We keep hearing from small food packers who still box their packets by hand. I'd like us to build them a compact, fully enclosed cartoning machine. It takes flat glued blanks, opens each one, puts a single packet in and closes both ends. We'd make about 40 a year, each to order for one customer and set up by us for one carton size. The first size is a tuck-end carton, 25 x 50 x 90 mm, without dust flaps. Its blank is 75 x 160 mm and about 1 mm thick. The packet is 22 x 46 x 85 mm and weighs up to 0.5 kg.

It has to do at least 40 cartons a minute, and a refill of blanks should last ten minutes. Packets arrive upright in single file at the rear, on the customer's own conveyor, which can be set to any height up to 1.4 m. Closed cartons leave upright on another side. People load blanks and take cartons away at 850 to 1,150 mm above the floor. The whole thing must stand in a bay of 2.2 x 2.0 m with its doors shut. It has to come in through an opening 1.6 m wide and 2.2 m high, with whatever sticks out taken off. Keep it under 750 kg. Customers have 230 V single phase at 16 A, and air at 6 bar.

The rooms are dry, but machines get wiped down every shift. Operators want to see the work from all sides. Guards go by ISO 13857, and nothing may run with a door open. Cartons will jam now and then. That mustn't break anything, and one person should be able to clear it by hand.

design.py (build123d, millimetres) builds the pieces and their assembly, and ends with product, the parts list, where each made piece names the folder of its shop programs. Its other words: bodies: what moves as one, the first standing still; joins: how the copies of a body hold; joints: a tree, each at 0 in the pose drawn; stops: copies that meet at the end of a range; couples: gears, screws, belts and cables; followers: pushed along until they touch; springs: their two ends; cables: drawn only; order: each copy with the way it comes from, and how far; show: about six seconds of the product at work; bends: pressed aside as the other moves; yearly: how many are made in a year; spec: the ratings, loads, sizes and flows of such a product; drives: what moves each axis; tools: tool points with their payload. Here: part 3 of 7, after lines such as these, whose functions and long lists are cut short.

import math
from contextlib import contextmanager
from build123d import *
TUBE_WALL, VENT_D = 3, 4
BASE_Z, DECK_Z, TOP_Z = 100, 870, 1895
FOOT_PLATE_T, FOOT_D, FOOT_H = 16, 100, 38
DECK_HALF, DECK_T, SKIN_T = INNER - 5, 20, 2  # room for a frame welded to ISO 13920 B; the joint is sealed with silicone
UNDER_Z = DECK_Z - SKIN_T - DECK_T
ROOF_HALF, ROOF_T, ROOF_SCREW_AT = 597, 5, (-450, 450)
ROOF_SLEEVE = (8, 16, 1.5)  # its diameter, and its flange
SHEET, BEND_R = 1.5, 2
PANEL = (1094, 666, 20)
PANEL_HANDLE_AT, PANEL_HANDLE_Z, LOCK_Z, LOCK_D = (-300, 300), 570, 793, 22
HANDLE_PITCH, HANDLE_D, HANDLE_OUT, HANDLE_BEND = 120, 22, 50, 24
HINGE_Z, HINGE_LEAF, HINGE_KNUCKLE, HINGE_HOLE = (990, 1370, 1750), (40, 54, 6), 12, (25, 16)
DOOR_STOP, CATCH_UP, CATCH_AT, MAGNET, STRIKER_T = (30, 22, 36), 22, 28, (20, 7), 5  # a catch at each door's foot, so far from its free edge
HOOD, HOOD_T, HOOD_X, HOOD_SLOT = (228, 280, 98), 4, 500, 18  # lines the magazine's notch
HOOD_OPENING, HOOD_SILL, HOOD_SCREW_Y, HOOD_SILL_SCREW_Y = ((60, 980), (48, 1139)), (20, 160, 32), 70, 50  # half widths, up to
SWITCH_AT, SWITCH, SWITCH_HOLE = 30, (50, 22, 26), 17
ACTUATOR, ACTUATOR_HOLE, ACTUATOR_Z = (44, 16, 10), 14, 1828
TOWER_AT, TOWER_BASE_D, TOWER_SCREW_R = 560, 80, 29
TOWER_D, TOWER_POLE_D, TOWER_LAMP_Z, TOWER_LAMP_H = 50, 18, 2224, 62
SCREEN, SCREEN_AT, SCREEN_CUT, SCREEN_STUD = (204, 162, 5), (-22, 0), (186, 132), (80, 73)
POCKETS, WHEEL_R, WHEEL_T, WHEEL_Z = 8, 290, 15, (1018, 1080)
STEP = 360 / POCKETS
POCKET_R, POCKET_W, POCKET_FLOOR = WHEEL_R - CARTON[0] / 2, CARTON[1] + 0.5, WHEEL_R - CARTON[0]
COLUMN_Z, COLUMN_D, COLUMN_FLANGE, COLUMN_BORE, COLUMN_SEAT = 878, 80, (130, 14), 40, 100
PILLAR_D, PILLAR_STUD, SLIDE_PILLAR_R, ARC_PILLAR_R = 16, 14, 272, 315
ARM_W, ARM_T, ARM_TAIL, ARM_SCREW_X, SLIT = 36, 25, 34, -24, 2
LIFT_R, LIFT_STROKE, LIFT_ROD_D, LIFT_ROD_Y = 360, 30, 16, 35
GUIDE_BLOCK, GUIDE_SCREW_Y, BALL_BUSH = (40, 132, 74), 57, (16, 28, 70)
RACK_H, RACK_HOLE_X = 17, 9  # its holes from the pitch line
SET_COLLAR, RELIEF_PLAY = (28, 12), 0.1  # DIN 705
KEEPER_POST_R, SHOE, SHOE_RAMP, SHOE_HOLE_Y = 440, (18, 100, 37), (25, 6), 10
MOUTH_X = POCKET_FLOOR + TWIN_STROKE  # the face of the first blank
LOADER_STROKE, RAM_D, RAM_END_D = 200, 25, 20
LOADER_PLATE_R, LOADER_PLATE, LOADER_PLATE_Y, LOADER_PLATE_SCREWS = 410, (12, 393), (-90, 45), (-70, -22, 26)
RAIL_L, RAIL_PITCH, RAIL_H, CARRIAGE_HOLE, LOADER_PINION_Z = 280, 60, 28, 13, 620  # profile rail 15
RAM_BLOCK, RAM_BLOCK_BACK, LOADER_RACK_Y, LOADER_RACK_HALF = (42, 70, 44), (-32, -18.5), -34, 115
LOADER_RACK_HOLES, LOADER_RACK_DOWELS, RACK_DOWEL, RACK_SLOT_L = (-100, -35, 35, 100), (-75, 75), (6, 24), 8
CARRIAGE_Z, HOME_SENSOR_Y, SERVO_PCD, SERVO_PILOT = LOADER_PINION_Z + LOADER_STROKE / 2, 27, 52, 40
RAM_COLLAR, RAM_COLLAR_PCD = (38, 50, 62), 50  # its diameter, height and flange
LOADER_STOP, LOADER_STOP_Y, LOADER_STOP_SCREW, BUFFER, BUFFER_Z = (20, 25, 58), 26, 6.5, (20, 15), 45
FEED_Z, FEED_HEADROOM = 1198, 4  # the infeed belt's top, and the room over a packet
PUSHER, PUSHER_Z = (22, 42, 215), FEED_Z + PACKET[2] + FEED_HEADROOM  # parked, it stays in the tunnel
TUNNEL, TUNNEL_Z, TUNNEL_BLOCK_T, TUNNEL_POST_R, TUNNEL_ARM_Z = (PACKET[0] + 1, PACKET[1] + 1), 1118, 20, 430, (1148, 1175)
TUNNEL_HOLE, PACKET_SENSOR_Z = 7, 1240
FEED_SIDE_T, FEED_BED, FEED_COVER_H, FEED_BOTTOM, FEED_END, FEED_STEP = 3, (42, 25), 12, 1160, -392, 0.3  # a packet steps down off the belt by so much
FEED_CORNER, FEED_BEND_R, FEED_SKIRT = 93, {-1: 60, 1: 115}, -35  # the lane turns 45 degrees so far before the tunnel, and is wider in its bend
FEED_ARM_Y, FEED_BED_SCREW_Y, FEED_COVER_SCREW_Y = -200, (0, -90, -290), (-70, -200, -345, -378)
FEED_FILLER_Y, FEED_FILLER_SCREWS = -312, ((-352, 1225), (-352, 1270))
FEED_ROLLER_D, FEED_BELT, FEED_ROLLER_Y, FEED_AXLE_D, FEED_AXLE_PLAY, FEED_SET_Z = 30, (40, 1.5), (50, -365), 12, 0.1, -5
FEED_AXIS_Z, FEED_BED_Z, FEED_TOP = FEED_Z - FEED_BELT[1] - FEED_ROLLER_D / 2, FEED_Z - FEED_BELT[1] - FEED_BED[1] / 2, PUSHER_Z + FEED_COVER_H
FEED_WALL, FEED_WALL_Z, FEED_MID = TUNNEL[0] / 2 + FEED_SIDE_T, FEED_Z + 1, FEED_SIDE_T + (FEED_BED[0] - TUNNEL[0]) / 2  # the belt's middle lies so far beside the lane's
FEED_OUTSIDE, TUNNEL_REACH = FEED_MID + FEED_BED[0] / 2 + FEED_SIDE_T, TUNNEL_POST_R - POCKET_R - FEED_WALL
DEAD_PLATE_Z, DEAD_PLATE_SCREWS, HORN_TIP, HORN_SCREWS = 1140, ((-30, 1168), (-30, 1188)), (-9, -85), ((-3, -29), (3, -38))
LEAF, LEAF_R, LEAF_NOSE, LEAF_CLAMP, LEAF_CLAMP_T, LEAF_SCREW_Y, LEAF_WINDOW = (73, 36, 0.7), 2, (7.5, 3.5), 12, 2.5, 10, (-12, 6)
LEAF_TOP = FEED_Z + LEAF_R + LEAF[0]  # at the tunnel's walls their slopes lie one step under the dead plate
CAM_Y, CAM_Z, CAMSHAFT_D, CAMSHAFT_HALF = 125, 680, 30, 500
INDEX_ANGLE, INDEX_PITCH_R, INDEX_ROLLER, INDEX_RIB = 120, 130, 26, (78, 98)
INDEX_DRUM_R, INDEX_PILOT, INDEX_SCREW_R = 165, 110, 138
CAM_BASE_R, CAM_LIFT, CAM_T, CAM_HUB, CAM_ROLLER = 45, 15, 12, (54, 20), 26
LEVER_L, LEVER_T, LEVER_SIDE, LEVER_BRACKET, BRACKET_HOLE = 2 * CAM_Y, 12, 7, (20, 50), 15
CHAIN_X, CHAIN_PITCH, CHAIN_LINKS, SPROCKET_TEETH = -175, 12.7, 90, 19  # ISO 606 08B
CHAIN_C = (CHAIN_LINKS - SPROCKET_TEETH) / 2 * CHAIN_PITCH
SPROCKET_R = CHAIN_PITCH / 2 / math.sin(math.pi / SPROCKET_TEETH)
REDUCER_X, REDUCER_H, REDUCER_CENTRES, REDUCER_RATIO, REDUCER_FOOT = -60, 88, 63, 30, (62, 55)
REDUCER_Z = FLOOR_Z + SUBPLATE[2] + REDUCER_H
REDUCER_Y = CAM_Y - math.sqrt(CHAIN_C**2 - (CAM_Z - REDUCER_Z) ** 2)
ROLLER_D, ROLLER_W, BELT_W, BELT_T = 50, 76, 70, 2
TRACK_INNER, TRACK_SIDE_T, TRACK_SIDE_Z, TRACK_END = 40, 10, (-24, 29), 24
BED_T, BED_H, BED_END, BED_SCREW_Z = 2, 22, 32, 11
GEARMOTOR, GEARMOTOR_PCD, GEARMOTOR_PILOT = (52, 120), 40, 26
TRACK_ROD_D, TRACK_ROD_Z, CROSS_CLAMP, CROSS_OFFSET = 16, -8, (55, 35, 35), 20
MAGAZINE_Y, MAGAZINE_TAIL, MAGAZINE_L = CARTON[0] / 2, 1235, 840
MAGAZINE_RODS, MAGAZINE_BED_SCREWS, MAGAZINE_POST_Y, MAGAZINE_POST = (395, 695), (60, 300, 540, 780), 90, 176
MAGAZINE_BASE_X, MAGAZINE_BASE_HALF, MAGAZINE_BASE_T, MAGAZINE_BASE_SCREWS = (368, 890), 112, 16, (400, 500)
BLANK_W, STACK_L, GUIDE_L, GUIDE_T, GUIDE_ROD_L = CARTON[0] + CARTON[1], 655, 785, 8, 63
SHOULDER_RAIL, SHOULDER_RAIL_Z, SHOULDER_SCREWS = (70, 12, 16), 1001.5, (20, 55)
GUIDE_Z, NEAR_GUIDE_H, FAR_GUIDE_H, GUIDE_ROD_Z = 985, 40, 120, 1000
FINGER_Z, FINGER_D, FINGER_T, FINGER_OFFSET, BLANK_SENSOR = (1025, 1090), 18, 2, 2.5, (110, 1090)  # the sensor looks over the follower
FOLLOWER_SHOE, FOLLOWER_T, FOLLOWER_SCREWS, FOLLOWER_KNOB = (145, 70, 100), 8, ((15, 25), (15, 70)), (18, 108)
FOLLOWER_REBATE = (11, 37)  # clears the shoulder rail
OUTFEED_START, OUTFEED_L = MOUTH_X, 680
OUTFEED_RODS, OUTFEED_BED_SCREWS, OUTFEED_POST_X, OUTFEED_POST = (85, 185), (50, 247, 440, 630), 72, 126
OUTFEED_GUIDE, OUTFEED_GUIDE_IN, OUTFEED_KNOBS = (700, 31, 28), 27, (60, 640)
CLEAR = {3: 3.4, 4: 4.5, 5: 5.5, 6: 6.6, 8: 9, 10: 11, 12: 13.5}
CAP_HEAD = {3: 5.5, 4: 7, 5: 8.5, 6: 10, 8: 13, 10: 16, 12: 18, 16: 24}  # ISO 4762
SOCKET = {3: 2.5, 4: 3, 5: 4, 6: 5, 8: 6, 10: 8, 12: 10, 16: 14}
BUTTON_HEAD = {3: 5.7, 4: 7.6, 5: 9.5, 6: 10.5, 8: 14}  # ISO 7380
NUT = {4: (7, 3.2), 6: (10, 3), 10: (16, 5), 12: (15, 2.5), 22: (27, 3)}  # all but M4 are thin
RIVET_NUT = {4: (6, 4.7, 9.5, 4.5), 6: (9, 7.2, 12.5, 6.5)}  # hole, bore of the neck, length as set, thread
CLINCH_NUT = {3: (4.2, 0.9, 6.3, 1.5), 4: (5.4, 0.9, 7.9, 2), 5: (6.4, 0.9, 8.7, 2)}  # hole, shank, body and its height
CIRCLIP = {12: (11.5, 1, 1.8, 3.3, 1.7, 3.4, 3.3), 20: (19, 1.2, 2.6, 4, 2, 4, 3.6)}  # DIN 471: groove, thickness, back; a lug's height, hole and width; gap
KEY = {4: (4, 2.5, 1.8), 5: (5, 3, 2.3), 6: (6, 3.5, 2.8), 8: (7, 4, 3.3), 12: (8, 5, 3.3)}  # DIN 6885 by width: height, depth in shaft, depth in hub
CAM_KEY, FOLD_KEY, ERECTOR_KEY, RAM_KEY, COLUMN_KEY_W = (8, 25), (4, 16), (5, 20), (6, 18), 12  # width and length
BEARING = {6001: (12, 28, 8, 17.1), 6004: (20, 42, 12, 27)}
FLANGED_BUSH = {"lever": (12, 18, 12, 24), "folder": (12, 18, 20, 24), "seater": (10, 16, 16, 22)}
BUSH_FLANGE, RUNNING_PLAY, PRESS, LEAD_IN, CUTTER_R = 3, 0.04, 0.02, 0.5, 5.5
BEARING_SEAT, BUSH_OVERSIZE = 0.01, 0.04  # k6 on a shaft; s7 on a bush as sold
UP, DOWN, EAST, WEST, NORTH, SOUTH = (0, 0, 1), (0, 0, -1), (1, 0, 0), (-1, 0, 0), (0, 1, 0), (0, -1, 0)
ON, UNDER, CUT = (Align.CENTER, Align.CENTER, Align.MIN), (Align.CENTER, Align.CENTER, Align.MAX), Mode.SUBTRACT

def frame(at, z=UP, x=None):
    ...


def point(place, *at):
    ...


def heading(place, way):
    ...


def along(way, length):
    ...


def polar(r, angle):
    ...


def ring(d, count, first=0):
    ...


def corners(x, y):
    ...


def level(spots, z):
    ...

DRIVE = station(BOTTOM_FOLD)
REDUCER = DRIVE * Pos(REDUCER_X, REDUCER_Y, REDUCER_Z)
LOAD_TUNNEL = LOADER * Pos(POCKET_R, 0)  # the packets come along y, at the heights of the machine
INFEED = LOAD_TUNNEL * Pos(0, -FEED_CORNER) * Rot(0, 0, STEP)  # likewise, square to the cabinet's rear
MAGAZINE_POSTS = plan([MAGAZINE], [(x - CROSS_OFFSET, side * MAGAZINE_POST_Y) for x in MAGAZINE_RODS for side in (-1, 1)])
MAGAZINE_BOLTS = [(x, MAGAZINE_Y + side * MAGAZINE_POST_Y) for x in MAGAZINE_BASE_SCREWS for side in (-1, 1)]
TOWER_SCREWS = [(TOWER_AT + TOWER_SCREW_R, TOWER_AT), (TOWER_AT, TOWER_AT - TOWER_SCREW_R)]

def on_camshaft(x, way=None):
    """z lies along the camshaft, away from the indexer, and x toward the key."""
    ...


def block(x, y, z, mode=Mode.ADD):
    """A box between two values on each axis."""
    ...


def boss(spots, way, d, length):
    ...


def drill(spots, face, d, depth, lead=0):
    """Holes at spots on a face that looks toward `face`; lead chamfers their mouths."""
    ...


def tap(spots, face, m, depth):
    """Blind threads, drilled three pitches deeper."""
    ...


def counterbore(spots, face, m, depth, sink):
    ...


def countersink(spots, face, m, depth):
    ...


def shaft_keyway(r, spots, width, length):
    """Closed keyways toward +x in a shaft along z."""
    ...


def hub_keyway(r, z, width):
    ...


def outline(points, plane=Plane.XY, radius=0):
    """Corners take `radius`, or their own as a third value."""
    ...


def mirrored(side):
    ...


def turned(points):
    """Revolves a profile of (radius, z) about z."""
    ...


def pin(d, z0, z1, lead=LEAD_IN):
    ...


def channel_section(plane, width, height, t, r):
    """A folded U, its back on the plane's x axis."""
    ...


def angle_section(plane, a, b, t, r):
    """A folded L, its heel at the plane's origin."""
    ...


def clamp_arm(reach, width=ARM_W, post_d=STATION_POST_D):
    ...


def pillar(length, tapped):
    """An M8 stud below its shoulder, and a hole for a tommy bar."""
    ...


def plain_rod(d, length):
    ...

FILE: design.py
RAM_X, RAM_Z = LIFT_R - LOADER_PLATE_R + RAIL_H, CARRIAGE_Z + RAM_BLOCK[2] / 2
RAM_L = PUSHER_Z + PUSHER[2] - RAM_Z  # between its shoulders
RAM_KEYS = (-RAM_BLOCK[2] / 2, RAM_L + ARM_T / 2)
RACK_SEAT_Y, RACK_SCREW_SINK = LOADER_RACK_Y + RACK_HOLE_X, 7


def make_ram_block():
    """Its back lies on the carriage, at x = 0; its spine backs the rack from end to end."""
    (depth, w, h), (outer, inner) = RAM_BLOCK, RAM_BLOCK_BACK
    side = [(outer, LOADER_RACK_HALF), (inner, LOADER_RACK_HALF), (inner, h / 2, CUTTER_R), (w / 2, h / 2)]
    with BuildPart() as part:
        extrude(outline(mirrored(side), Plane.YZ, 2), depth, dir=WEST)
        counterbore([(-depth, y, z) for y, z in corners(CARRIAGE_HOLE, CARRIAGE_HOLE)], WEST, 4, depth, 6.5)
        drill([(RAM_X, 0, h / 2)], UP, RAM_END_D, h, LEAD_IN)
        block((RAM_X - RAM_END_D / 2 - KEY[RAM_KEY[0]][2], RAM_X), (-RAM_KEY[0] / 2, RAM_KEY[0] / 2), (-h / 2, h / 2), CUT)
        counterbore([(-depth, RACK_SEAT_Y, z) for z in LOADER_RACK_HOLES], WEST, 5, depth, RACK_SCREW_SINK)
        drill([(0, RACK_SEAT_Y, z) for z in LOADER_RACK_DOWELS], EAST, RACK_DOWEL[0] - PRESS, depth)
    return part.part


def make_ram():
    """Block and pusher arm seat on its shoulders, and are keyed in line."""
    r, end, low, high = RAM_D / 2, RAM_END_D / 2, 1 - RAM_BLOCK[2], RAM_L + ARM_T
    with BuildPart() as part:
        turned([(0, low), (end - LEAD_IN, low), (end, low + LEAD_IN), (end, 0), (r - LEAD_IN, 0), (r, LEAD_IN), (r, RAM_L), (end, RAM_L), (end, high - LEAD_IN), (end - LEAD_IN, high), (0, high)])
        shaft_keyway(end, RAM_KEYS, *RAM_KEY)
        tap([(0, 0, low)], DOWN, 8, 20)
    return part.part


def make_ram_collar():
    (d, h, flange), bore = RAM_COLLAR, RAM_D / 2 + 0.1
    with BuildPart() as part:
        turned([(bore, 0), (flange / 2, 0), (flange / 2, 6), (d / 2, 6), (d / 2, h), (bore + 1, h), (bore, h - 1)])
        drill(level(ring(RAM_COLLAR_PCD, 3), 6), UP, CLEAR[5], 6)
    return part.part


def make_pusher_arm():
    with BuildPart() as part:
        clamp_arm(LIFT_R - POCKET_R + PUSHER[0] / 2, post_d=RAM_END_D)
        hub_keyway(RAM_END_D / 2, (0, ARM_T), RAM_KEY[0])
        drill([(LIFT_R - POCKET_R, y, ARM_T) for y in (-SHOE_HOLE_Y, SHOE_HOLE_Y)], UP, CLEAR[5], ARM_T)
    return part.part


def make_pusher():
    """While it is down, its side holds back the next packet."""
    with BuildPart() as part:
        Box(*PUSHER, align=ON)
        tap([(0, y, PUSHER[2]) for y in (-SHOE_HOLE_Y, SHOE_HOLE_Y)], UP, 5, 18)
    return part.part


TUNNEL_SCREW_Z = [z + ARM_T / 2 + side * TUNNEL_HOLE for z in TUNNEL_ARM_Z for side in (-1, 1)]


def make_tunnel_arm():
    with BuildPart() as part:
        clamp_arm(TUNNEL_REACH, TUNNEL_BLOCK_T)
        tap([(TUNNEL_REACH, 0, ARM_T / 2 + side * TUNNEL_HOLE) for side in (-1, 1)], EAST, 5, 16)
    return part.part


MOUTH_Y, TUNNEL_BLOCK_Y, FEED_COVER_Z = -TUNNEL[1] / 2, (TUNNEL[1] + TUNNEL_BLOCK_T) / 2, FEED_TOP - FEED_COVER_H / 2
FEED_ARM_SCREWS = [(FEED_ARM_Y, FEED_BED_Z + side * TUNNEL_HOLE) for side in (-1, 1)]
FEED_BED_SCREWS, FEED_COVER_SCREWS = [(y, FEED_BED_Z) for y in FEED_BED_SCREW_Y], [(y, FEED_COVER_Z) for y in FEED_COVER_SCREW_Y]
LEAF_SCREWS = [(LEAF_CLAMP / 2, y) for y in (-LEAF_SCREW_Y, LEAF_SCREW_Y)]


def across_feed(spots, d, width=TUNNEL[0]):
    """Holes through a piece that lies between the infeed's walls or sides."""
    drill([(width / 2, y, z) for y, z in spots], EAST, d, width)


def lane_edge(x, radius):
    """A line x beside the lane's middle, from the tunnel's mouth back round the bend, as seen from the tunnel."""
    return [(x, MOUTH_Y), (x, x * math.tan(math.radians(STEP / 2)) - FEED_CORNER, radius), tuple(Vector(x, FEED_END).rotate(Axis.Z, STEP) - Vector(0, FEED_CORNER))[:2]]


def make_tunnel_block():
    """The tunnel's end wall, which stops the packet over the carton."""
    with BuildPart() as part:
        Box(TUNNEL[0], TUNNEL_BLOCK_T, FEED_TOP - TUNNEL_Z, align=ON)
        across_feed([(0, z - TUNNEL_Z) for z in TUNNEL_SCREW_Z], CLEAR[5])
        across_feed([(0, FEED_COVER_Z - TUNNEL_Z)], CLEAR[4])
        drill([(0, TUNNEL_BLOCK_T / 2, PACKET_SENSOR_Z - TUNNEL_Z)], NORTH, 12, TUNNEL_BLOCK_T)  # M12 x 1
    return part.part


def feed_wall(hand):
    """A wall of the tunnel and of the lane that leads to it; x runs with the packets, y up from the floor, and z away from the wheel's axis."""
    t, r, end, (low, high) = FEED_SIDE_T, FEED_BEND_R[hand], TUNNEL[1] / 2 + TUNNEL_BLOCK_T, LEAF_WINDOW
    faces = under, over = sorted((hand * TUNNEL[0] / 2, hand * FEED_WALL))
    run = Pos(-FEED_CORNER, 0) * Rot(0, STEP, 0)
    with BuildPart() as part:
        band = [(y, x, *radius) for x, y, *radius in lane_edge(under, r + t) + lane_edge(over, r)[::-1]]
        extrude(outline(band, Plane.XZ.offset(-FEED_WALL_Z)), FEED_TOP - FEED_WALL_Z, dir=NORTH)
        block((MOUTH_Y, end), (TUNNEL_Z, FEED_TOP), faces)
        if hand > 0:  # it carries the dead plate
            block((2 * DEAD_PLATE_SCREWS[0][0] - MOUTH_Y, MOUTH_Y), (DEAD_PLATE_Z, FEED_WALL_Z), faces)
            drill(level(DEAD_PLATE_SCREWS, over), UP, CLEAR[4], t)
        block((-LEAF[1] / 2 - 1, LEAF[1] / 2 + 1), (FEED_Z + low, FEED_Z + high), faces, CUT)
        drill([(y, LEAF_TOP - x, over) for x, y in LEAF_SCREWS], UP, 4, t)
        drill([(TUNNEL_BLOCK_Y, z, over) for z in TUNNEL_SCREW_Z], UP, CLEAR[5], t)
        drill([(TUNNEL_BLOCK_Y, FEED_COVER_Z, over)], UP, CLEAR[4], t)
        with Locations(run):
            if hand < 0:  # it laps the belt's side
                block((FEED_END, FEED_SKIRT), (FEED_BOTTOM, FEED_WALL_Z), faces)
                drill(level(FEED_BED_SCREWS[1:], over), UP, CLEAR[4], t)
                drill(level(FEED_ARM_SCREWS, over), UP, CLEAR[5], t)
            drill(level(FEED_COVER_SCREWS, over), UP, CLEAR[4], t)
    return part.part


def make_inner_feed_wall():
    return feed_wall(-1)


def make_outer_feed_wall():
    return feed_wall(1)


def infeed_side(motor):
    """x runs with the belt, and y up from the floor; the packets pass over its top."""
    t, top, (head, tail) = FEED_SIDE_T, FEED_Z - FEED_STEP, FEED_ROLLER_Y
    nose = head + FEED_ROLLER_D / 2 + 3
    ear = [(FEED_FILLER_Y, top), (FEED_FILLER_Y, FEED_TOP), (FEED_END, FEED_TOP)] if motor else [(FEED_END, top)]
    with BuildPart() as part:
        extrude(outline([(FEED_END, FEED_BOTTOM), (nose, FEED_BOTTOM), (nose, top), *ear], radius=1), t, dir=UP)
        drill(level(FEED_BED_SCREWS, t), UP, CLEAR[4], t)
        drill(level(FEED_ARM_SCREWS, t), UP, CLEAR[5], t)
        countersink([(head, FEED_AXIS_Z, t if motor else 0)], UP if motor else DOWN, 4, t)
        if motor:
            drill(level(FEED_FILLER_SCREWS, t), UP, CLEAR[4], t)
            drill([(tail, FEED_AXIS_Z, t)], UP, GEARMOTOR_PILOT + 0.2, t)
            countersink([(tail + x, FEED_AXIS_Z + y, 0) for x, y in ring(GEARMOTOR_PCD, 4, 45)], DOWN, 4, t)
    return part.part


def make_infeed_motor_side():
    return infeed_side(True)


def make_infeed_plain_side():
    return infeed_side(False)


def make_infeed_bed():
    """The belt slides on its top."""
    (w, h), room = FEED_BED, FEED_ROLLER_D / 2 + 3
    with BuildPart() as part:
        block((-w / 2, w / 2), (FEED_ROLLER_Y[1] + room, FEED_ROLLER_Y[0] - room), (-h / 2, h / 2))
        for face in (EAST, WEST):
            tap([(face[0] * w / 2, y, 0) for y in FEED_BED_SCREW_Y], face, 4, 15)
        across_feed([(y, z - FEED_BED_Z) for y, z in FEED_ARM_SCREWS], CLEAR[5], w)
    return part.part


def make_infeed_cover():
    """Spaces the walls, keeps the packets upright, and keeps hands out of the lane."""
    edges = lane_edge(-TUNNEL[0] / 2, FEED_BEND_R[-1]) + lane_edge(TUNNEL[0] / 2, FEED_BEND_R[1] + FEED_SIDE_T)[::-1]
    with BuildPart() as part:
        extrude(outline([(*point(INFEED.inverse() * LOAD_TUNNEL, x, y, 0)[:2], *radius) for x, y, *radius in edges]), FEED_COVER_H / 2, both=True)
        across_feed([(y, 0) for y in FEED_COVER_SCREW_Y], CLEAR[4])
    return part.part


def make_infeed_filler():
    """Closes the room over the belt beside the lane, where it passes the guard, and ties the walls to the motor's side."""
    inner = FEED_OUTSIDE - FEED_SIDE_T
    with BuildPart() as part:
        block((FEED_WALL, inner), (FEED_END, FEED_FILLER_Y), (FEED_WALL_Z, FEED_TOP))
        drill([(inner, y, z) for y, z in (*FEED_FILLER_SCREWS, *FEED_COVER_SCREWS[2:])], EAST, 4, inner - FEED_WALL)
    return part.part


def make_dead_plate():
    """Bridges the corner between the belt's side and the tunnel, whose near wall it is; z = 0 is its underside."""
    half, back = TUNNEL[0] / 2, FEED_OUTSIDE * math.sqrt(2) - FEED_CORNER
    with BuildPart() as part:
        extrude(outline([(-half, back + half), (half, back - half), (half, MOUTH_Y), (-half, MOUTH_Y)]), FEED_Z - 2 * FEED_STEP - DEAD_PLATE_Z, dir=UP)
        tap([(half, y, z - DEAD_PLATE_Z) for y, z in DEAD_PLATE_SCREWS], EAST, 4, 12)
        tap(level(HORN_SCREWS, 0), DOWN, 4, 15)
    return part.part


def make_lid_horn():
    """Leads the standing lid round the outside of the tunnel, out of the packet's way."""
    inner, outer, h = -TUNNEL[0] / 2, FEED_WALL, DEAD_PLATE_Z - TUNNEL_Z
    with BuildPart() as part:
        extrude(outline([(inner, MOUTH_Y), (inner, HORN_TIP[1]), HORN_TIP, (outer, MOUTH_Y - 7, 20), (outer, MOUTH_Y)]), h, dir=UP)
        drill(level(HORN_SCREWS, h), UP, CLEAR[4], h)
    return part.part


def make_packet_leaf():
    """Two of them carry the waiting packet on their slopes, and the pusher spreads them; x runs down from the clamped end."""
    (length, w, t), (rise, fall) = LEAF, LEAF_NOSE
    with BuildPart() as part:
        with BuildLine(Plane.XZ) as middle:
            FilletPolyline((0, t / 2), (length, t / 2), (length + rise, t / 2 + rise), (length + rise + fall, t / 2 + rise - fall), radius=LEAF_R + t / 2)
        with BuildSketch(Plane.YZ):
            Rectangle(w, t, align=(Align.CENTER, Align.MIN))
        sweep(path=middle.line)
        drill(level(LEAF_SCREWS, t), UP, CLEAR[4], t)
    return part.part


def make_leaf_clamp():
    with BuildPart() as part:
        block((0, LEAF_CLAMP), (-LEAF[1] / 2, LEAF[1] / 2), (-LEAF_CLAMP_T, 0))
        drill(level(LEAF_SCREWS, 0), UP, CLEAR[4], LEAF_CLAMP_T)
    return part.part


def feed_roller():
    end = (FEED_BED[0] - 1) / 2
    pin(FEED_ROLLER_D, -end, end)
    drill([(0, 0, end)], UP, FEED_AXLE_D, 2 * end, LEAD_IN)


def make_infeed_roller():
    with BuildPart() as part:
        feed_roller()
        drill([(FEED_ROLLER_D / 2, 0, FEED_SET_Z)], EAST, 5, FEED_ROLLER_D / 2)
    return part.part


def make_infeed_idler():
    with BuildPart() as part:
        feed_roller()
    return part.part


def make_infeed_axle():
    end = FEED_BED[0] / 2
    with BuildPart() as part:
        pin(FEED_AXLE_D - FEED_AXLE_PLAY, -end, end)
        for face in (UP, DOWN):
            tap([along(face, end)], face, 4, 10)
    return part.part


# ================================================================ the two tracks
def track_side(length, rods, bed_screws, motor, knobs=()):
    """x runs from the driven roller to the idler, y up from their axes, z across the track."""
    (low, high), t = TRACK_SIDE_Z, TRACK_SIDE_T
    with BuildPart() as part:
        extrude(outline([(-TRACK_END, low), (length + TRACK_END, low), (length + TRACK_END, high), (-TRACK_END, high)], radius=16), t, dir=UP)
        with BuildSketch():
            with Locations((length, 0)):
                SlotCenterToCenter(14, 12.2)  # take-up
        extrude(amount=t, mode=CUT)
        drill([(length + TRACK_END, 0, t / 2)], EAST, CLEAR[5], TRACK_END)
        drill([(x, BED_SCREW_Z, t) for x in bed_screws], UP, CLEAR[5], t)
        drill([(x, TRACK_ROD_Z, t) for x in rods], UP, TRACK_ROD_D, t)
        drill([(x, low, t / 2) for x in rods], SOUTH, 5, TRACK_ROD_Z - low)
        if knobs:
            tap([(x, high, t / 2) for x in knobs], NORTH, 5, 10)
        if motor:
            drill([(0, 0, t)], UP, GEARMOTOR_PILOT, t)
            countersink(level(ring(GEARMOTOR_PCD, 4, 45), 0), DOWN, 4, t)
        else:
            drill([(0, 0, t)], UP, 24, t)
            drill([(0, 0, t)], UP, BEARING[6001][1] - PRESS, BEARING[6001][2], LEAD_IN)
    return part.part


def make_magazine_motor_side():
    return track_side(MAGAZINE_L, MAGAZINE_RODS, MAGAZINE_BED_SCREWS, True)


def make_magazine_bearing_side():
    return track_side(MAGAZINE_L, MAGAZINE_RODS, MAGAZINE_BED_SCREWS, False)

def make_outfeed_motor_side():
    return track_side(OUTFEED_L, OUTFEED_RODS, OUTFEED_BED_SCREWS, True, OUTFEED_KNOBS)


def make_outfeed_bearing_side():
    return track_side(OUTFEED_L, OUTFEED_RODS, OUTFEED_BED_SCREWS, False, OUTFEED_KNOBS)


def belt_bed(length, screws):
    """The belt slides on its back, at z = 0."""
    with BuildPart() as part:
        extrude(channel_section(Plane.YZ.offset(BED_END), 2 * TRACK_INNER, BED_H, BED_T, BED_T), length - 2 * BED_END)
        for face in (NORTH, SOUTH):
            drill([(x, face[1] * TRACK_INNER, ROLLER_D / 2 - BED_SCREW_Z) for x in screws], face, CLINCH_NUT[5][0], BED_T)
    return part.part


def make_magazine_bed():
    return belt_bed(MAGAZINE_L, MAGAZINE_BED_SCREWS)


def make_outfeed_bed():
    return belt_bed(OUTFEED_L, OUTFEED_BED_SCREWS)


CROWN = [(ROLLER_D / 2 - 0.4, -ROLLER_W / 2), (ROLLER_D / 2, -ROLLER_W / 6), (ROLLER_D / 2, ROLLER_W / 6), (ROLLER_D / 2 - 0.4, ROLLER_W / 2)]
ROLLER_SCREW_Z = ROLLER_W / 2 - 14


def make_drive_roller():
    """The gearmotor's shaft enters at +z; its journal points to -z."""
    end, seat = -TRACK_INNER - BEARING[6001][2], (BEARING[6001][0] + BEARING_SEAT) / 2
    with BuildPart() as part:
        turned([(0, end), (5.5, end), (seat, end + LEAD_IN), (seat, -TRACK_INNER), (8, -TRACK_INNER), (8, -ROLLER_W / 2), *CROWN, (0, ROLLER_W / 2)])
        drill([(0, 0, ROLLER_W / 2)], UP, 12, 30, LEAD_IN)
        drill([(ROLLER_D / 2, 0, ROLLER_SCREW_Z)], EAST, 6, ROLLER_D / 2)
    return part.part


IDLER_SEAT = ROLLER_W / 2 - BEARING[6001][2]


def make_idler_roller():
    r, end = (BEARING[6001][1] - PRESS) / 2, ROLLER_W / 2
    with BuildPart() as part:
        turned([*CROWN, (r + LEAD_IN, end), (r, end - LEAD_IN), (r, IDLER_SEAT), (12, IDLER_SEAT), (12, -IDLER_SEAT), (r, -IDLER_SEAT), (r, LEAD_IN - end), (r + LEAD_IN, -end)])
    return part.part


def make_idler_axle():
    end = TRACK_INNER + TRACK_SIDE_T + 2
    with BuildPart() as part:
        pin(BEARING[6001][0] + BEARING_SEAT, -end, end)
        Cylinder(8, 2 * IDLER_SEAT)
        drill([(8, 0, side * (TRACK_INNER + TRACK_SIDE_T / 2)) for side in (-1, 1)], EAST, 5, 16)
    return part.part


def make_magazine_cross_rod():
    return plain_rod(TRACK_ROD_D, 2 * MAGAZINE_POST_Y + CROSS_CLAMP[1] + 4)


def make_outfeed_cross_rod():
    return plain_rod(TRACK_ROD_D, 2 * OUTFEED_POST_X + CROSS_CLAMP[1] + 4)


def make_magazine_post():
    return pillar(MAGAZINE_POST, False)


def make_hood_post():
    """A magazine post that goes on up to the hood's top."""
    return pillar(HOOD[1] - HOOD_T, True)


def make_outfeed_post():
    return pillar(OUTFEED_POST, False)


def make_cross_clamp():
    """The post passes along z, the rod along y; a knob sets the height, and set screws lock post and rod."""
    length, w, h = CROSS_CLAMP
    with BuildPart() as part:
        with Locations((CROSS_OFFSET / 2, 0)):
            Box(length, w, h)
        drill([(0, 0, h / 2)], UP, PILLAR_D, h, LEAD_IN)
        drill([(CROSS_OFFSET, w / 2, 0)], NORTH, TRACK_ROD_D, w, LEAD_IN)
        drill([(0, w / 2, 0)], NORTH, 6, w / 2)
        drill([(-w / 2, 0, 0)], WEST, 6, w / 2)
        drill([(CROSS_OFFSET, 0, h / 2)], UP, 6, h / 2)
    return part.part


def make_magazine_base():
    (x0, x1), half = MAGAZINE_BASE_X, MAGAZINE_BASE_HALF
    with BuildPart() as part:
        extrude(outline([(x0, -half), (x1, -half), (x1, half), (x0, half)], radius=10), MAGAZINE_BASE_T, dir=UP)
        counterbore([(x, y - MAGAZINE_Y, MAGAZINE_BASE_T) for x, y in MAGAZINE_BOLTS], UP, 8, MAGAZINE_BASE_T, 8.5)
        drill([(x, y - MAGAZINE_Y, MAGAZINE_BASE_T) for x, y in MAGAZINE_POSTS], UP, 8, MAGAZINE_BASE_T)
        drill([(HOOD_X - HOOD_SILL[0] / 2, y, MAGAZINE_BASE_T) for y in (-HOOD_SILL_SCREW_Y, HOOD_SILL_SCREW_Y)], UP, 5, MAGAZINE_BASE_T)
    return part.part


GUIDE_ROD_X = [MAGAZINE_TAIL - x - MOUTH_X for x in MAGAZINE_RODS]


def blank_guide(points, inside):
    """x runs from the magazine's mouth, y up; the blanks slide along the face that looks toward `inside`."""
    extrude(outline(points, radius=5), GUIDE_T / 2, both=True)
    countersink([(x, GUIDE_ROD_Z - GUIDE_Z, inside[2] * GUIDE_T / 2) for x in GUIDE_ROD_X], inside, 6, GUIDE_T)
    tap([(0, z - GUIDE_Z, 0) for z in FINGER_Z], WEST, 4, 11)


def make_near_guide():
    with BuildPart() as part:
        blank_guide([(0, 0), (GUIDE_L, 0), (GUIDE_L, NEAR_GUIDE_H), (28, NEAR_GUIDE_H), (28, FAR_GUIDE_H), (0, FAR_GUIDE_H)], DOWN)
        drill([(x, SHOULDER_RAIL_Z - GUIDE_Z, GUIDE_T / 2) for x in SHOULDER_SCREWS], UP, CLEAR[4], GUIDE_T)
    return part.part


def make_shoulder_rail():
    """Carries the first blanks, where the belt falls away round its roller."""
    length, w, h = SHOULDER_RAIL
    with BuildPart() as part:
        block((0, length), (0, w), (-h / 2, h / 2))
        drill([(x, 0, 0) for x in SHOULDER_SCREWS], SOUTH, 4, w)
    return part.part


def make_far_guide():
    with BuildPart() as part:
        blank_guide([(0, 0), (GUIDE_L, 0), (GUIDE_L, FAR_GUIDE_H), (0, FAR_GUIDE_H)], UP)
        drill([(BLANK_SENSOR[0], BLANK_SENSOR[1] - GUIDE_Z, GUIDE_T / 2)], UP, 12, GUIDE_T)  # M12 x 1
    return part.part


def make_guide_rod():
    with BuildPart() as part:
        pin(TRACK_ROD_D, 0, GUIDE_ROD_L)
        tap([(0, 0, 0)], DOWN, 6, 15)
    return part.part


def make_holdback_finger():
    """Turned about its screw, it laps more or less of the first blank."""
    with BuildPart() as part:
        with Locations((-FINGER_OFFSET, 0)):
            Cylinder(FINGER_D / 2, FINGER_T, align=ON)
        drill([(0, 0, FINGER_T)], UP, CLEAR[4], FINGER_T)
    return part.part


def make_follower_shoe():
    length, w, h = FOLLOWER_SHOE
    with BuildPart() as part:
        block((0, length), (-w / 2, w / 2), (0, h))
        block((0, length), (-w / 2, FOLLOWER_REBATE[0] - w / 2), (0, FOLLOWER_REBATE[1]), CUT)
        tap([(length, y, z) for y, z in FOLLOWER_SCREWS], EAST, 6, 20)
    return part.part


def make_follower_plate():
    """x lies across the magazine, y up from the belt; it straddles the far guide."""
    with BuildPart() as part:
        extrude(outline([(0, 5), (35, 5), (35, 134), (49, 134), (49, 55), (78, 55), (78, 180), (50, 180), (-58, 142)], radius=5), FOLLOWER_T, dir=UP)
        drill(level(FOLLOWER_SCREWS, FOLLOWER_T), UP, CLEAR[6], FOLLOWER_T)
        drill([(*FOLLOWER_KNOB, FOLLOWER_T)], UP, 8, FOLLOWER_T)
    return part.part


OUTFEED_SLOT_Y = TRACK_INNER + TRACK_SIDE_T / 2 - OUTFEED_GUIDE_IN


def make_outfeed_guide():
    length, foot, h = OUTFEED_GUIDE
    with BuildPart() as part:
        extrude(angle_section(Plane.YZ, foot, h, BED_T, BED_T), length / 2, both=True)
        with BuildSketch():
            with Locations(*[(x - length / 2, OUTFEED_SLOT_Y) for x in OUTFEED_KNOBS]):
                SlotCenterToCenter(8, CLEAR[5], rotation=90)
        extrude(amount=BED_T, mode=CUT)
    return part.part


# ================================================================ bought: fasteners, bearings and knobs
def hexagon(across_flats, z, h, mode=Mode.ADD):
    with BuildSketch(Plane.XY.offset(z)) as flats:
        RegularPolygon(across_flats / 2, 6, major_radius=False)
    extrude(flats.sketch, h, mode=mode)


def sleeve(bore, d, z0, z1):
    turned([(bore / 2, z0), (d / 2, z0), (d / 2, z1), (bore / 2, z1)])


def rounded_block(w, h, radius, z0, z1, at=(0, 0)):
    with BuildSketch(Plane.XY.offset(z0)) as face:
        with Locations(at):
            RectangleRounded(w, h, radius)
    extrude(face.sketch, z1 - z0)


def shank(m, length):
    return [(0, -length), (0.4 * m, -length), (m / 2, 0.1 * m - length)]


def make_cap_screw(m, length):
    r = CAP_HEAD[m] / 2
    with BuildPart() as part:
        turned([*shank(m, length), (m / 2, 0), (r, 0), (r, 0.9 * m), (r - 0.1 * m, m), (0, m)])
        hexagon(SOCKET[m], m, -0.55 * m, CUT)
    return part.part


def make_button_screw(m, length):
    r, h = BUTTON_HEAD[m] / 2, 0.55 * m
    with BuildPart() as part:
        turned([*shank(m, length), (m / 2, 0), (r, 0), (r, 0.15 * h), (0.85 * r, 0.55 * h), (0.5 * r, h), (0, h)])
        hexagon(0.62 * m, h, -0.6 * h, CUT)
    return part.part


def make_countersunk_screw(m, length):
    with BuildPart() as part:
        turned([*shank(m, length), (m / 2, -0.62 * m), (1.12 * m, 0), (0, 0)])
        hexagon(0.62 * m, 0, -0.4 * m, CUT)
    return part.part


def make_set_screw(m, length):
    with BuildPart() as part:
        turned([*shank(m, length), (m / 2, 0), (0, 0)])
        hexagon(m / 2, 0, -0.4 * m, CUT)
    return part.part


def make_nut(m):
    with BuildPart() as part:
        hexagon(NUT[m][0], 0, NUT[m][1])
        Cylinder(m / 2, NUT[m][1], align=ON, mode=CUT)
    return part.part


def make_flange_nut():
    with BuildPart() as part:
        turned([(0, 0), (7.1, 0), (7.1, 1.1), (4.7, 2.2), (4.7, 9.1), (0, 9.1)])
        hexagon(10, 0, 6.5)
        Cylinder(3, 9.1, align=ON, mode=CUT)
    return part.part


def make_rivet_nut(m):
    """As set: flush with the tube, with a collar behind its wall."""
    hole, neck, length, thread_l = RIVET_NUT[m]
    r, collar = hole / 2, 1.35 * hole / 2
    with BuildPart() as part:
        turned([(neck / 2, 0), (r + 1, 0), (r, -1), (r, -TUBE_WALL), (collar, -TUBE_WALL), (collar, -TUBE_WALL - 1.5), (r, -TUBE_WALL - 1.5), (r, -length), (m / 2, -length), (m / 2, thread_l - length), (neck / 2, thread_l - length)])
    return part.part


def make_washer(bore, d, t):
    with BuildPart() as part:
        sleeve(bore, d, 0, t)
    return part.part


def make_dowel(d, length):
    with BuildPart() as part:
        pin(d, 0, length, d / 10)
    return part.part


def make_buffer():
    with BuildPart() as part:
        turned([*shank(6, 18), (3, 0), (BUFFER[0] / 2, 0), (BUFFER[0] / 2, BUFFER[1]), (0, BUFFER[1])])
    return part.part


def make_key(width, length):
    with BuildPart() as part:
        with BuildSketch():
            SlotOverall(length, width)
        extrude(amount=KEY[width][0])
        chamfer(part.edges().group_by(Axis.Z)[0] + part.edges().group_by(Axis.Z)[-1], 0.3 if width > 4 else 0.2)
    return part.part


def make_circlip(d):
    groove, t, back, lug, hole, wide, gap = CIRCLIP[d]
    r, across = groove / 2, (gap + wide) / 2
    with BuildPart() as part:
        with BuildSketch() as flat:
            with Locations((0, 0.2 * back)):
                Circle(r + 0.8 * back)
            with Locations((-across, -0.6 * r), (across, -0.6 * r)):
                Rectangle(wide, r + lug, align=(Align.CENTER, Align.MAX))
            Circle(r + lug, mode=Mode.INTERSECT)
            Circle(r, mode=CUT)
            Rectangle(gap, r + 2 * lug, align=(Align.CENTER, Align.MAX), mode=CUT)
            fillet(flat.vertices(), 0.15 * back)
            with Locations(*[(x, -math.sqrt((r + lug - hole) ** 2 - across**2)) for x in (-across, across)]):
                Circle(hole / 2, mode=CUT)
        extrude(amount=t)
    return part.part


def make_inner_ring(size):
    bore, _, width, race = BEARING[size]
    with BuildPart() as part:
        turned([(bore / 2, 0.3), (bore / 2 + 0.3, 0), (race / 2, 0), (race / 2, width), (bore / 2 + 0.3, width), (bore / 2, width - 0.3)])
    return part.part


def make_outer_ring(size):
    """With its balls and seals, which stand back from the faces."""
    _, d, width, race = BEARING[size]
    with BuildPart() as part:
        turned([(race / 2 + 0.05, 0.3), (d / 2 - 2, 0.3), (d / 2 - 2, 0), (d / 2 - 0.3, 0), (d / 2, 0.3), (d / 2, width - 0.3), (d / 2 - 0.3, width), (d / 2 - 2, width), (d / 2 - 2, width - 0.3), (race / 2 + 0.05, width - 0.3)])
    return part.part


def make_flanged_bush(use):
    """Its length includes the flange, which seats on z = 0."""
    bore, d, length, flange = FLANGED_BUSH[use]
    d += BUSH_OVERSIZE
    with BuildPart() as part:
        turned([(bore / 2, BUSH_FLANGE - length), (d / 2, BUSH_FLANGE - length), (d / 2, 0), (flange / 2, 0), (flange / 2, BUSH_FLANGE), (bore / 2, BUSH_FLANGE)])
    return part.part


def make_ball_bush():
    bore, d, length = BALL_BUSH
    with BuildPart() as part:
        sleeve(bore + RUNNING_PLAY, d, 0, length)
    return part.part


def make_set_collar():
    d, w = SET_COLLAR
    with BuildPart() as part:
        sleeve(LIFT_ROD_D, d, 0, w)
        drill([(d / 2, 0, w / 2)], EAST, 6, d / 2)
    return part.part


def make_shoulder_screw():
    r, top = (12 - RUNNING_PLAY) / 2, LEVER_T + BUSH_FLANGE + 0.2
    with BuildPart() as part:
        turned([*shank(10, 16), (5, 0), (r, 0), (r, top), (9, top), (9, top + 8), (0, top + 8)])
        hexagon(6, top + 8, -5, CUT)
    return part.part


def make_cam_follower():
    """The roller is centred on z = 0."""
    r, w = CAM_ROLLER / 2, CAM_T / 2
    with BuildPart() as part:
        turned([*shank(10, 30), (5, -LEVER_SIDE), (8.5, -LEVER_SIDE), (8.5, -w), (r, -w), (r, w), (0, w)])
        hexagon(4, w, -4, CUT)
    return part.part


def make_star_knob(d, m, stud):
    h = 0.64 * d
    with BuildPart() as part:
        with BuildSketch(Plane.XY.offset(h / 2)):
            Circle(d / 2)
            with PolarLocations(0.55 * d, 7):
                Circle(0.15 * d, mode=CUT)
        extrude(amount=h / 2)
        turned([*shank(m, stud), (m / 2, 0), (0.24 * d, 0), (0.24 * d, h / 2), (0, h / 2)])
    return part.part


def make_thumb_screw():
    with BuildPart() as part:
        turned([*shank(5, 10), (2.5, 0), (5, 0), (5, 7.5), (10, 7.5), (10, 11), (9.5, 11.5), (0, 11.5)])
    return part.part


# ================================================================ bought: cabinet and guard
def make_foot_pad():
    r = FOOT_D / 2
    with BuildPart() as part:
        turned([(0, 0), (r, 0), (r, 7), (r - 4, 11), (20, 22), (17, FOOT_H - 12), (0, FOOT_H - 12)])
    return part.part


def make_foot_stud():
    with BuildPart() as part:
        hexagon(24, 0, -12)
        hexagon(24, BASE_Z - FOOT_H, -8)  # its lock nut
        pin(16, 0, 100, 1)
    return part.part


def hinge_leaf(side, knuckles):
    """Its axis is z, and it lies on a face at +y."""
    (w, h, t), r = HINGE_LEAF, HINGE_KNUCKLE / 2
    extrude(outline([(side * (r + 0.5), -h / 2), (side * w, -h / 2), (side * w, h / 2), (side * (r + 0.5), h / 2)], Plane.XZ.offset(-r), 3), t, dir=SOUTH)
    for z0, z1 in knuckles:
        boss([(0, 0, z0)], UP, HINGE_KNUCKLE, z1 - z0)
        block((0, side * (r + 4)), (r - t, r), (z0, z1))
    countersink([(side * HINGE_HOLE[0], r - t, z) for z in (-HINGE_HOLE[1], HINGE_HOLE[1])], SOUTH, 6, t)


def make_hinge_post_leaf():
    h = HINGE_LEAF[1] / 2
    with BuildPart() as part:
        hinge_leaf(1, [(-h, -h / 2), (h / 2, h)])
        Cylinder(3, h)
    return part.part


def make_hinge_door_leaf():
    h = HINGE_LEAF[1] / 4 - 0.1
    with BuildPart() as part:
        hinge_leaf(-1, [(-h, h)])
        Cylinder(3.05, 2 * h, mode=CUT)
    return part.part


def make_handle():
    half, top = HANDLE_PITCH / 2, HANDLE_OUT - HANDLE_D / 2
    with BuildPart() as part:
        with BuildLine(Plane.XZ):
            FilletPolyline((-half, 0), (-half, top), (half, top), (half, 0), radius=HANDLE_BEND)
        with BuildSketch():
            with Locations((-half, 0)):
                Circle(HANDLE_D / 2)
        sweep()
        drill([(-half, 0, 0), (half, 0, 0)], DOWN, 8, 14)
    return part.part


LOCK_SEAT = 4


def make_panel_lock():
    """Sinks the panel's screw."""
    r, grip = LOCK_D / 2, PANEL[2] - 2
    with BuildPart() as part:
        turned([(4.2, -grip), (r, -grip), (r, 0), (14, 0), (14, 3), (12, 5), (7, 5), (7, -LOCK_SEAT), (4.2, -LOCK_SEAT)])
    return part.part


def make_spacer_nut():
    """Holds the lock in its panel, and carries the screw's force through to the frame."""
    with BuildPart() as part:
        hexagon(NUT[22][0], 0, PANEL[2] - SHEET)
        Cylinder(LOCK_D / 2, PANEL[2], align=ON, mode=CUT)
    return part.part


def make_roof_sleeve():
    """Its screw tightens on it, and not on the polycarbonate."""
    d, flange, t = ROOF_SLEEVE
    with BuildPart() as part:
        sleeve(6.2, d, -ROOF_T, 0)
        sleeve(6.2, flange, 0, t)
    return part.part


def make_door_switch():
    with BuildPart() as part:
        rounded_block(*SWITCH[:2], 2, 0, SWITCH[2])
        drill([(x, 0, SWITCH[2]) for x in (-SWITCH_HOLE, SWITCH_HOLE)], UP, CLEAR[4], SWITCH[2])
    return part.part


def make_switch_actuator():
    with BuildPart() as part:
        rounded_block(*ACTUATOR[:2], 2, 0, ACTUATOR[2])
        drill([(x, 0, 0) for x in (-ACTUATOR_HOLE, ACTUATOR_HOLE)], DOWN, 4, 9)
    return part.part


def make_door_magnet():
    d, h = MAGNET
    with BuildPart() as part:
        Cylinder(d / 2, h, align=ON)
        countersink([(0, 0, h)], UP, 4, h)
    return part.part


def make_door_striker():
    with BuildPart() as part:
        sleeve(4, MAGNET[0], 0, STRIKER_T)
    return part.part


TOWER_STAND_H = TOWER_LAMP_Z - TOP_Z - ROOF_T


def make_tower_stand():
    base, pole, r, h = TOWER_BASE_D / 2, TOWER_POLE_D / 2, TOWER_D / 2, TOWER_STAND_H
    with BuildPart() as part:
        turned([(23, 0), (base, 0), (base, 8), (25, 8), (25, 14), (14, 36), (pole, 36), (pole, h - 44), (r, h - 34), (r, h), (0, h), (0, h - 30), (pole - 2, h - 30), (pole - 2, 32), (23, 10)])
        drill([(x - TOWER_AT, y - TOWER_AT, 8) for x, y in TOWER_SCREWS], UP, CLEAR[4], 8)
    return part.part


def make_tower_lamp():
    r, h = TOWER_D / 2, TOWER_LAMP_H
    with BuildPart() as part:
        turned([(0, 0), (r - 1, 0), (r, 1), (r, h - 1), (r - 1, h), (0, h)])
    return part.part


def make_tower_cap():
    r = TOWER_D / 2
    with BuildPart() as part:
        turned([(0, 0), (r, 0), (r, 7), (r - 3, 10), (0, 10)])
    return part.part


SCREEN_GLASS, SCREEN_DEPTH = (172, 126, 1), 35


def make_screen():
    with BuildPart() as part:
        rounded_block(*SCREEN[:2], 6, 0, SCREEN[2])
        Box(SCREEN_CUT[0] - 2, SCREEN_CUT[1] - 2, SCREEN_DEPTH, align=UNDER)
        with Locations((0, 0, SCREEN[2])):
            Box(*SCREEN_GLASS, align=UNDER, mode=CUT)
        boss(level(corners(*SCREEN_STUD), 0), DOWN, 4, 8)
    return part.part


def make_screen_glass():
    with BuildPart() as part:
        Box(*SCREEN_GLASS, align=UNDER)
    return part.part


def make_button_barrel():
    with BuildPart() as part:
        turned([(0, -20), (10, -20), (10, -14), (11, -14), (11, 0), (14.75, 0), (14.75, 11), (11.25, 11), (11.25, 6), (0, 6)])
    return part.part


def make_button_cap():
    with BuildPart() as part:
        pin(22.5, 6, 11)
    return part.part


def make_stop_mushroom():
    with BuildPart() as part:
        turned([(0, 6), (11.25, 6), (11.25, 20), (20, 22), (20, 32), (15, 37), (0, 39)])
    return part.part


def make_contact_block():
    with BuildPart() as part:
        block((-15, 15), (-19, 19), (-47, -14))
        drill([(0, 0, -14)], UP, 20, 6)
    return part.part


# ================================================================ bought: main drive
MOTOR_FACE, MOTOR_L, MOTOR_D, BRAKE_L = 90, 237, 156, 55
WORM_R = 15
MOTOR = REDUCER * frame((0, -MOTOR_FACE, REDUCER_CENTRES), SOUTH, UP)  # z runs from its flange to its brake
MOTOR_BOX = (124, 65)  # the terminal box's top, and its middle behind the flange


def make_reducer_housing():
    """The wheel's shaft is x; the worm lies above it, along y."""
    foot_x, foot_y = REDUCER_FOOT
    with BuildPart() as part:
        rounded_block(2 * foot_x + 24, 2 * foot_y + 34, 10, -REDUCER_H, 12 - REDUCER_H)
        extrude(outline([(-72, -REDUCER_H), (72, -REDUCER_H), (72, 103), (-72, 103)], Plane.YZ, 14), 52, both=True)
        boss([(0, -72, REDUCER_CENTRES)], SOUTH, 120, MOTOR_FACE - 72)
        drill([(-24, 0, 0)], WEST, 2 * (REDUCER_CENTRES - WORM_R) + 8, 48)
        drill([(-52, 0, 0)], WEST, 25.1, 96)
        drill([(0, -MOTOR_FACE, REDUCER_CENTRES)], SOUTH, 2 * WORM_R + 2, MOTOR_FACE + 60)
        drill(level(corners(*REDUCER_FOOT), 12 - REDUCER_H), UP, CLEAR[10], 12)
    return part.part


def make_reducer_wheel():
    """z runs out along its keyed shaft."""
    with BuildPart() as part:
        pin(25, -43, REDUCER_X - CHAIN_X + 20)
        Cylinder(REDUCER_CENTRES - WORM_R - 0.5, 30)
        block((0, 15.5), (-4, 4), (75, 125))
    return part.part


def make_reducer_worm():
    with BuildPart() as part:
        turned([(0, -MOTOR_FACE - 58), (10, -MOTOR_FACE - 58), (10, -MOTOR_FACE - 28), (WORM_R, -MOTOR_FACE - 28), (WORM_R, 0), (0, 0)])
    return part.part


def make_motor_stator():
    r = MOTOR_D / 2
    with BuildPart() as part:
        turned([(9.6, 0), (60, 0), (60, 20), (r - 12, 28), (r - 12, 165), (r, 165), (r, MOTOR_L), (9.6, MOTOR_L), (9.6, 170), (38, 170), (38, 20), (9.6, 20)])
        with Locations((0, 0, 30)):
            with PolarLocations(r - 7, 24):
                Box(14, 3, 135, align=ON)
        block((r - 14, MOTOR_BOX[0]), (-49, 49), (MOTOR_BOX[1] - 45, MOTOR_BOX[1] + 45))
    return part.part


def make_motor_rotor():
    with BuildPart() as part:
        turned([(0, 0), (9.5, 0), (9.5, 45), (37.5, 45), (37.5, 145), (9.5, 145), (9.5, MOTOR_L + 30), (0, MOTOR_L + 30)])
    return part.part


def make_motor_brake():
    with BuildPart() as part:
        turned([(9.6, 0), (52, 0), (52, BRAKE_L - 6), (46, BRAKE_L), (9.6, BRAKE_L)])
    return part.part


def sprocket_teeth(first):
    with BuildSketch(Plane.XY.offset(-3.6)) as teeth:
        Circle(41.2)
        with PolarLocations(SPROCKET_R, SPROCKET_TEETH, first):
            Circle(4.45, mode=CUT)
            Polygon((-1.5, -4.18), (4, -6.4), (4, 6.4), (-1.5, 4.18), align=None, mode=CUT)
    extrude(teeth.sketch, 7.2)


def keyed_bore(d, z0, z1, screw_z, hub_r):
    drill([(0, 0, z1)], UP, d, z1 - z0)
    hub_keyway(d / 2, (z0, z1), CAM_KEY[0])
    drill([(0, hub_r, screw_z)], NORTH, 6, hub_r)


CHAIN = DRIVE * frame((CHAIN_X, CAM_Y, CAM_Z), WEST, (0, REDUCER_Y - CAM_Y, REDUCER_Z - CAM_Z))  # x points at the reducer
CHAIN_KEY = heading(CHAIN.inverse() * on_camshaft(CHAIN_X), EAST)
CHAIN_PHASE = (90 - math.degrees(math.atan2(CHAIN_KEY[1], CHAIN_KEY[0]))) * SPROCKET_TEETH / 360 % 1


def make_sprocket():
    with BuildPart() as part:
        sprocket_teeth(0)
        sleeve(20, 60, 3.6, 24.4)
        keyed_bore(CAMSHAFT_D, -3.6, 24.4, 15, 30)
    return part.part


def make_torque_limiter():
    with BuildPart() as part:
        sprocket_teeth(0)
        turned([(10, -55), (40, -55), (40, -12), (27, -12), (27, 9), (22, 9), (22, 20), (10, 20)])
        keyed_bore(25, -55, 20, 14.5, 22)
    return part.part


def chain_pin(s):
    """Where a pin lies, s pitches along from the top of the first sprocket."""
    run, wrap = CHAIN_C / CHAIN_PITCH, SPROCKET_TEETH / 2
    back, s = divmod(s % CHAIN_LINKS, run + wrap)
    x, y = polar(SPROCKET_R, 90 - max(s - run, 0) * 360 / SPROCKET_TEETH)
    x += min(s, run) * CHAIN_PITCH
    return Vector(CHAIN_C - x, -y) if back else Vector(x, y)


def make_chain():
    pins = [chain_pin(k + CHAIN_PHASE) for k in range(CHAIN_LINKS)]
    with BuildPart() as part:
        with BuildSketch(Plane.XY.offset(3.9), Plane.XY.offset(-7.2)):
            with Locations((CHAIN_C / 2, 0)):
                SlotCenterToCenter(CHAIN_C, 2 * SPROCKET_R + 8.8)
                SlotCenterToCenter(CHAIN_C, 2 * SPROCKET_R - 8.8, mode=CUT)
            with Locations(*pins):
                Circle(5.9)
        extrude(amount=3.3)
        with Locations(*pins):
            Cylinder(4.25, 7.8)
    return part.part


INDEX_ROLLER_Z = 84  # their lower ends, above the camshaft
TURRET_Z, TURRET_TOP = CAM_Z + INDEX_ROLLER_Z + 16, COLUMN_Z + COLUMN_SEAT - 2


def make_indexer_housing():
    """It hangs from z = 0, about the turret's axis."""
    cam_z, r = CAM_Z - UNDER_Z, INDEX_DRUM_R
    with BuildPart() as part:
        turned([(0, cam_z + 72), (r, cam_z + 72), (r, 0), (INDEX_PILOT / 2, 0), (INDEX_PILOT / 2, DECK_T), (0, DECK_T)])
        extrude(outline([(CAM_Y - 112, cam_z - 112), (CAM_Y + 112, cam_z - 112), (CAM_Y + 112, cam_z + 112), (CAM_Y - 112, cam_z + 112)], Plane.YZ, 50), 112, both=True)
        drill([(0, 0, -26)], UP, 2 * r - 20, -26 - cam_z - INDEX_ROLLER_Z + 2)
        drill([(0, 0, DECK_T)], UP, 60.1, 50)
        drill([(97, CAM_Y, cam_z)], EAST, 2 * INDEX_RIB[1] + 4, 194)
        drill([(112, CAM_Y, cam_z)], EAST, 50.1, 224)
        drill(level(ring(2 * INDEX_SCREW_R, 6), 0), UP, 10, 20)
    return part.part


def make_indexer_turret():
    top, shoulder = TURRET_TOP - TURRET_Z, COLUMN_Z - TURRET_Z
    with BuildPart() as part:
        turned([(0, 0), (150, 0), (150, 20), (30, 20), (30, shoulder), (COLUMN_BORE / 2, shoulder), (COLUMN_BORE / 2, top - 1), (COLUMN_BORE / 2 - 1, top), (0, top)])
        boss(level(ring(2 * INDEX_PITCH_R, POCKETS, STEP / 2), 0), DOWN, INDEX_ROLLER, 16)
        block((0, COLUMN_BORE / 2 + 3), (-6, 6), (shoulder + 10, top - 10))
        drill([(0, 0, top)], UP, 16, 40)
    return part.part


def index_motion(angle):
    """The turret's angle at an angle of the camshaft: a modified sine, then the dwell."""
    turns, t = angle // 360, min(angle % 360 / INDEX_ANGLE, 1)
    if t < 1 / 8:
        s = math.pi * t - math.sin(4 * math.pi * t) / 4
    elif t < 7 / 8:
        s = 2 + math.pi * t - 9 / 4 * math.sin(math.pi / 3 + 4 * math.pi * t / 3)
    else:
        s = 4 + math.pi * t - math.sin(4 * math.pi * t) / 4
    return STEP * (turns + s / (4 + math.pi))
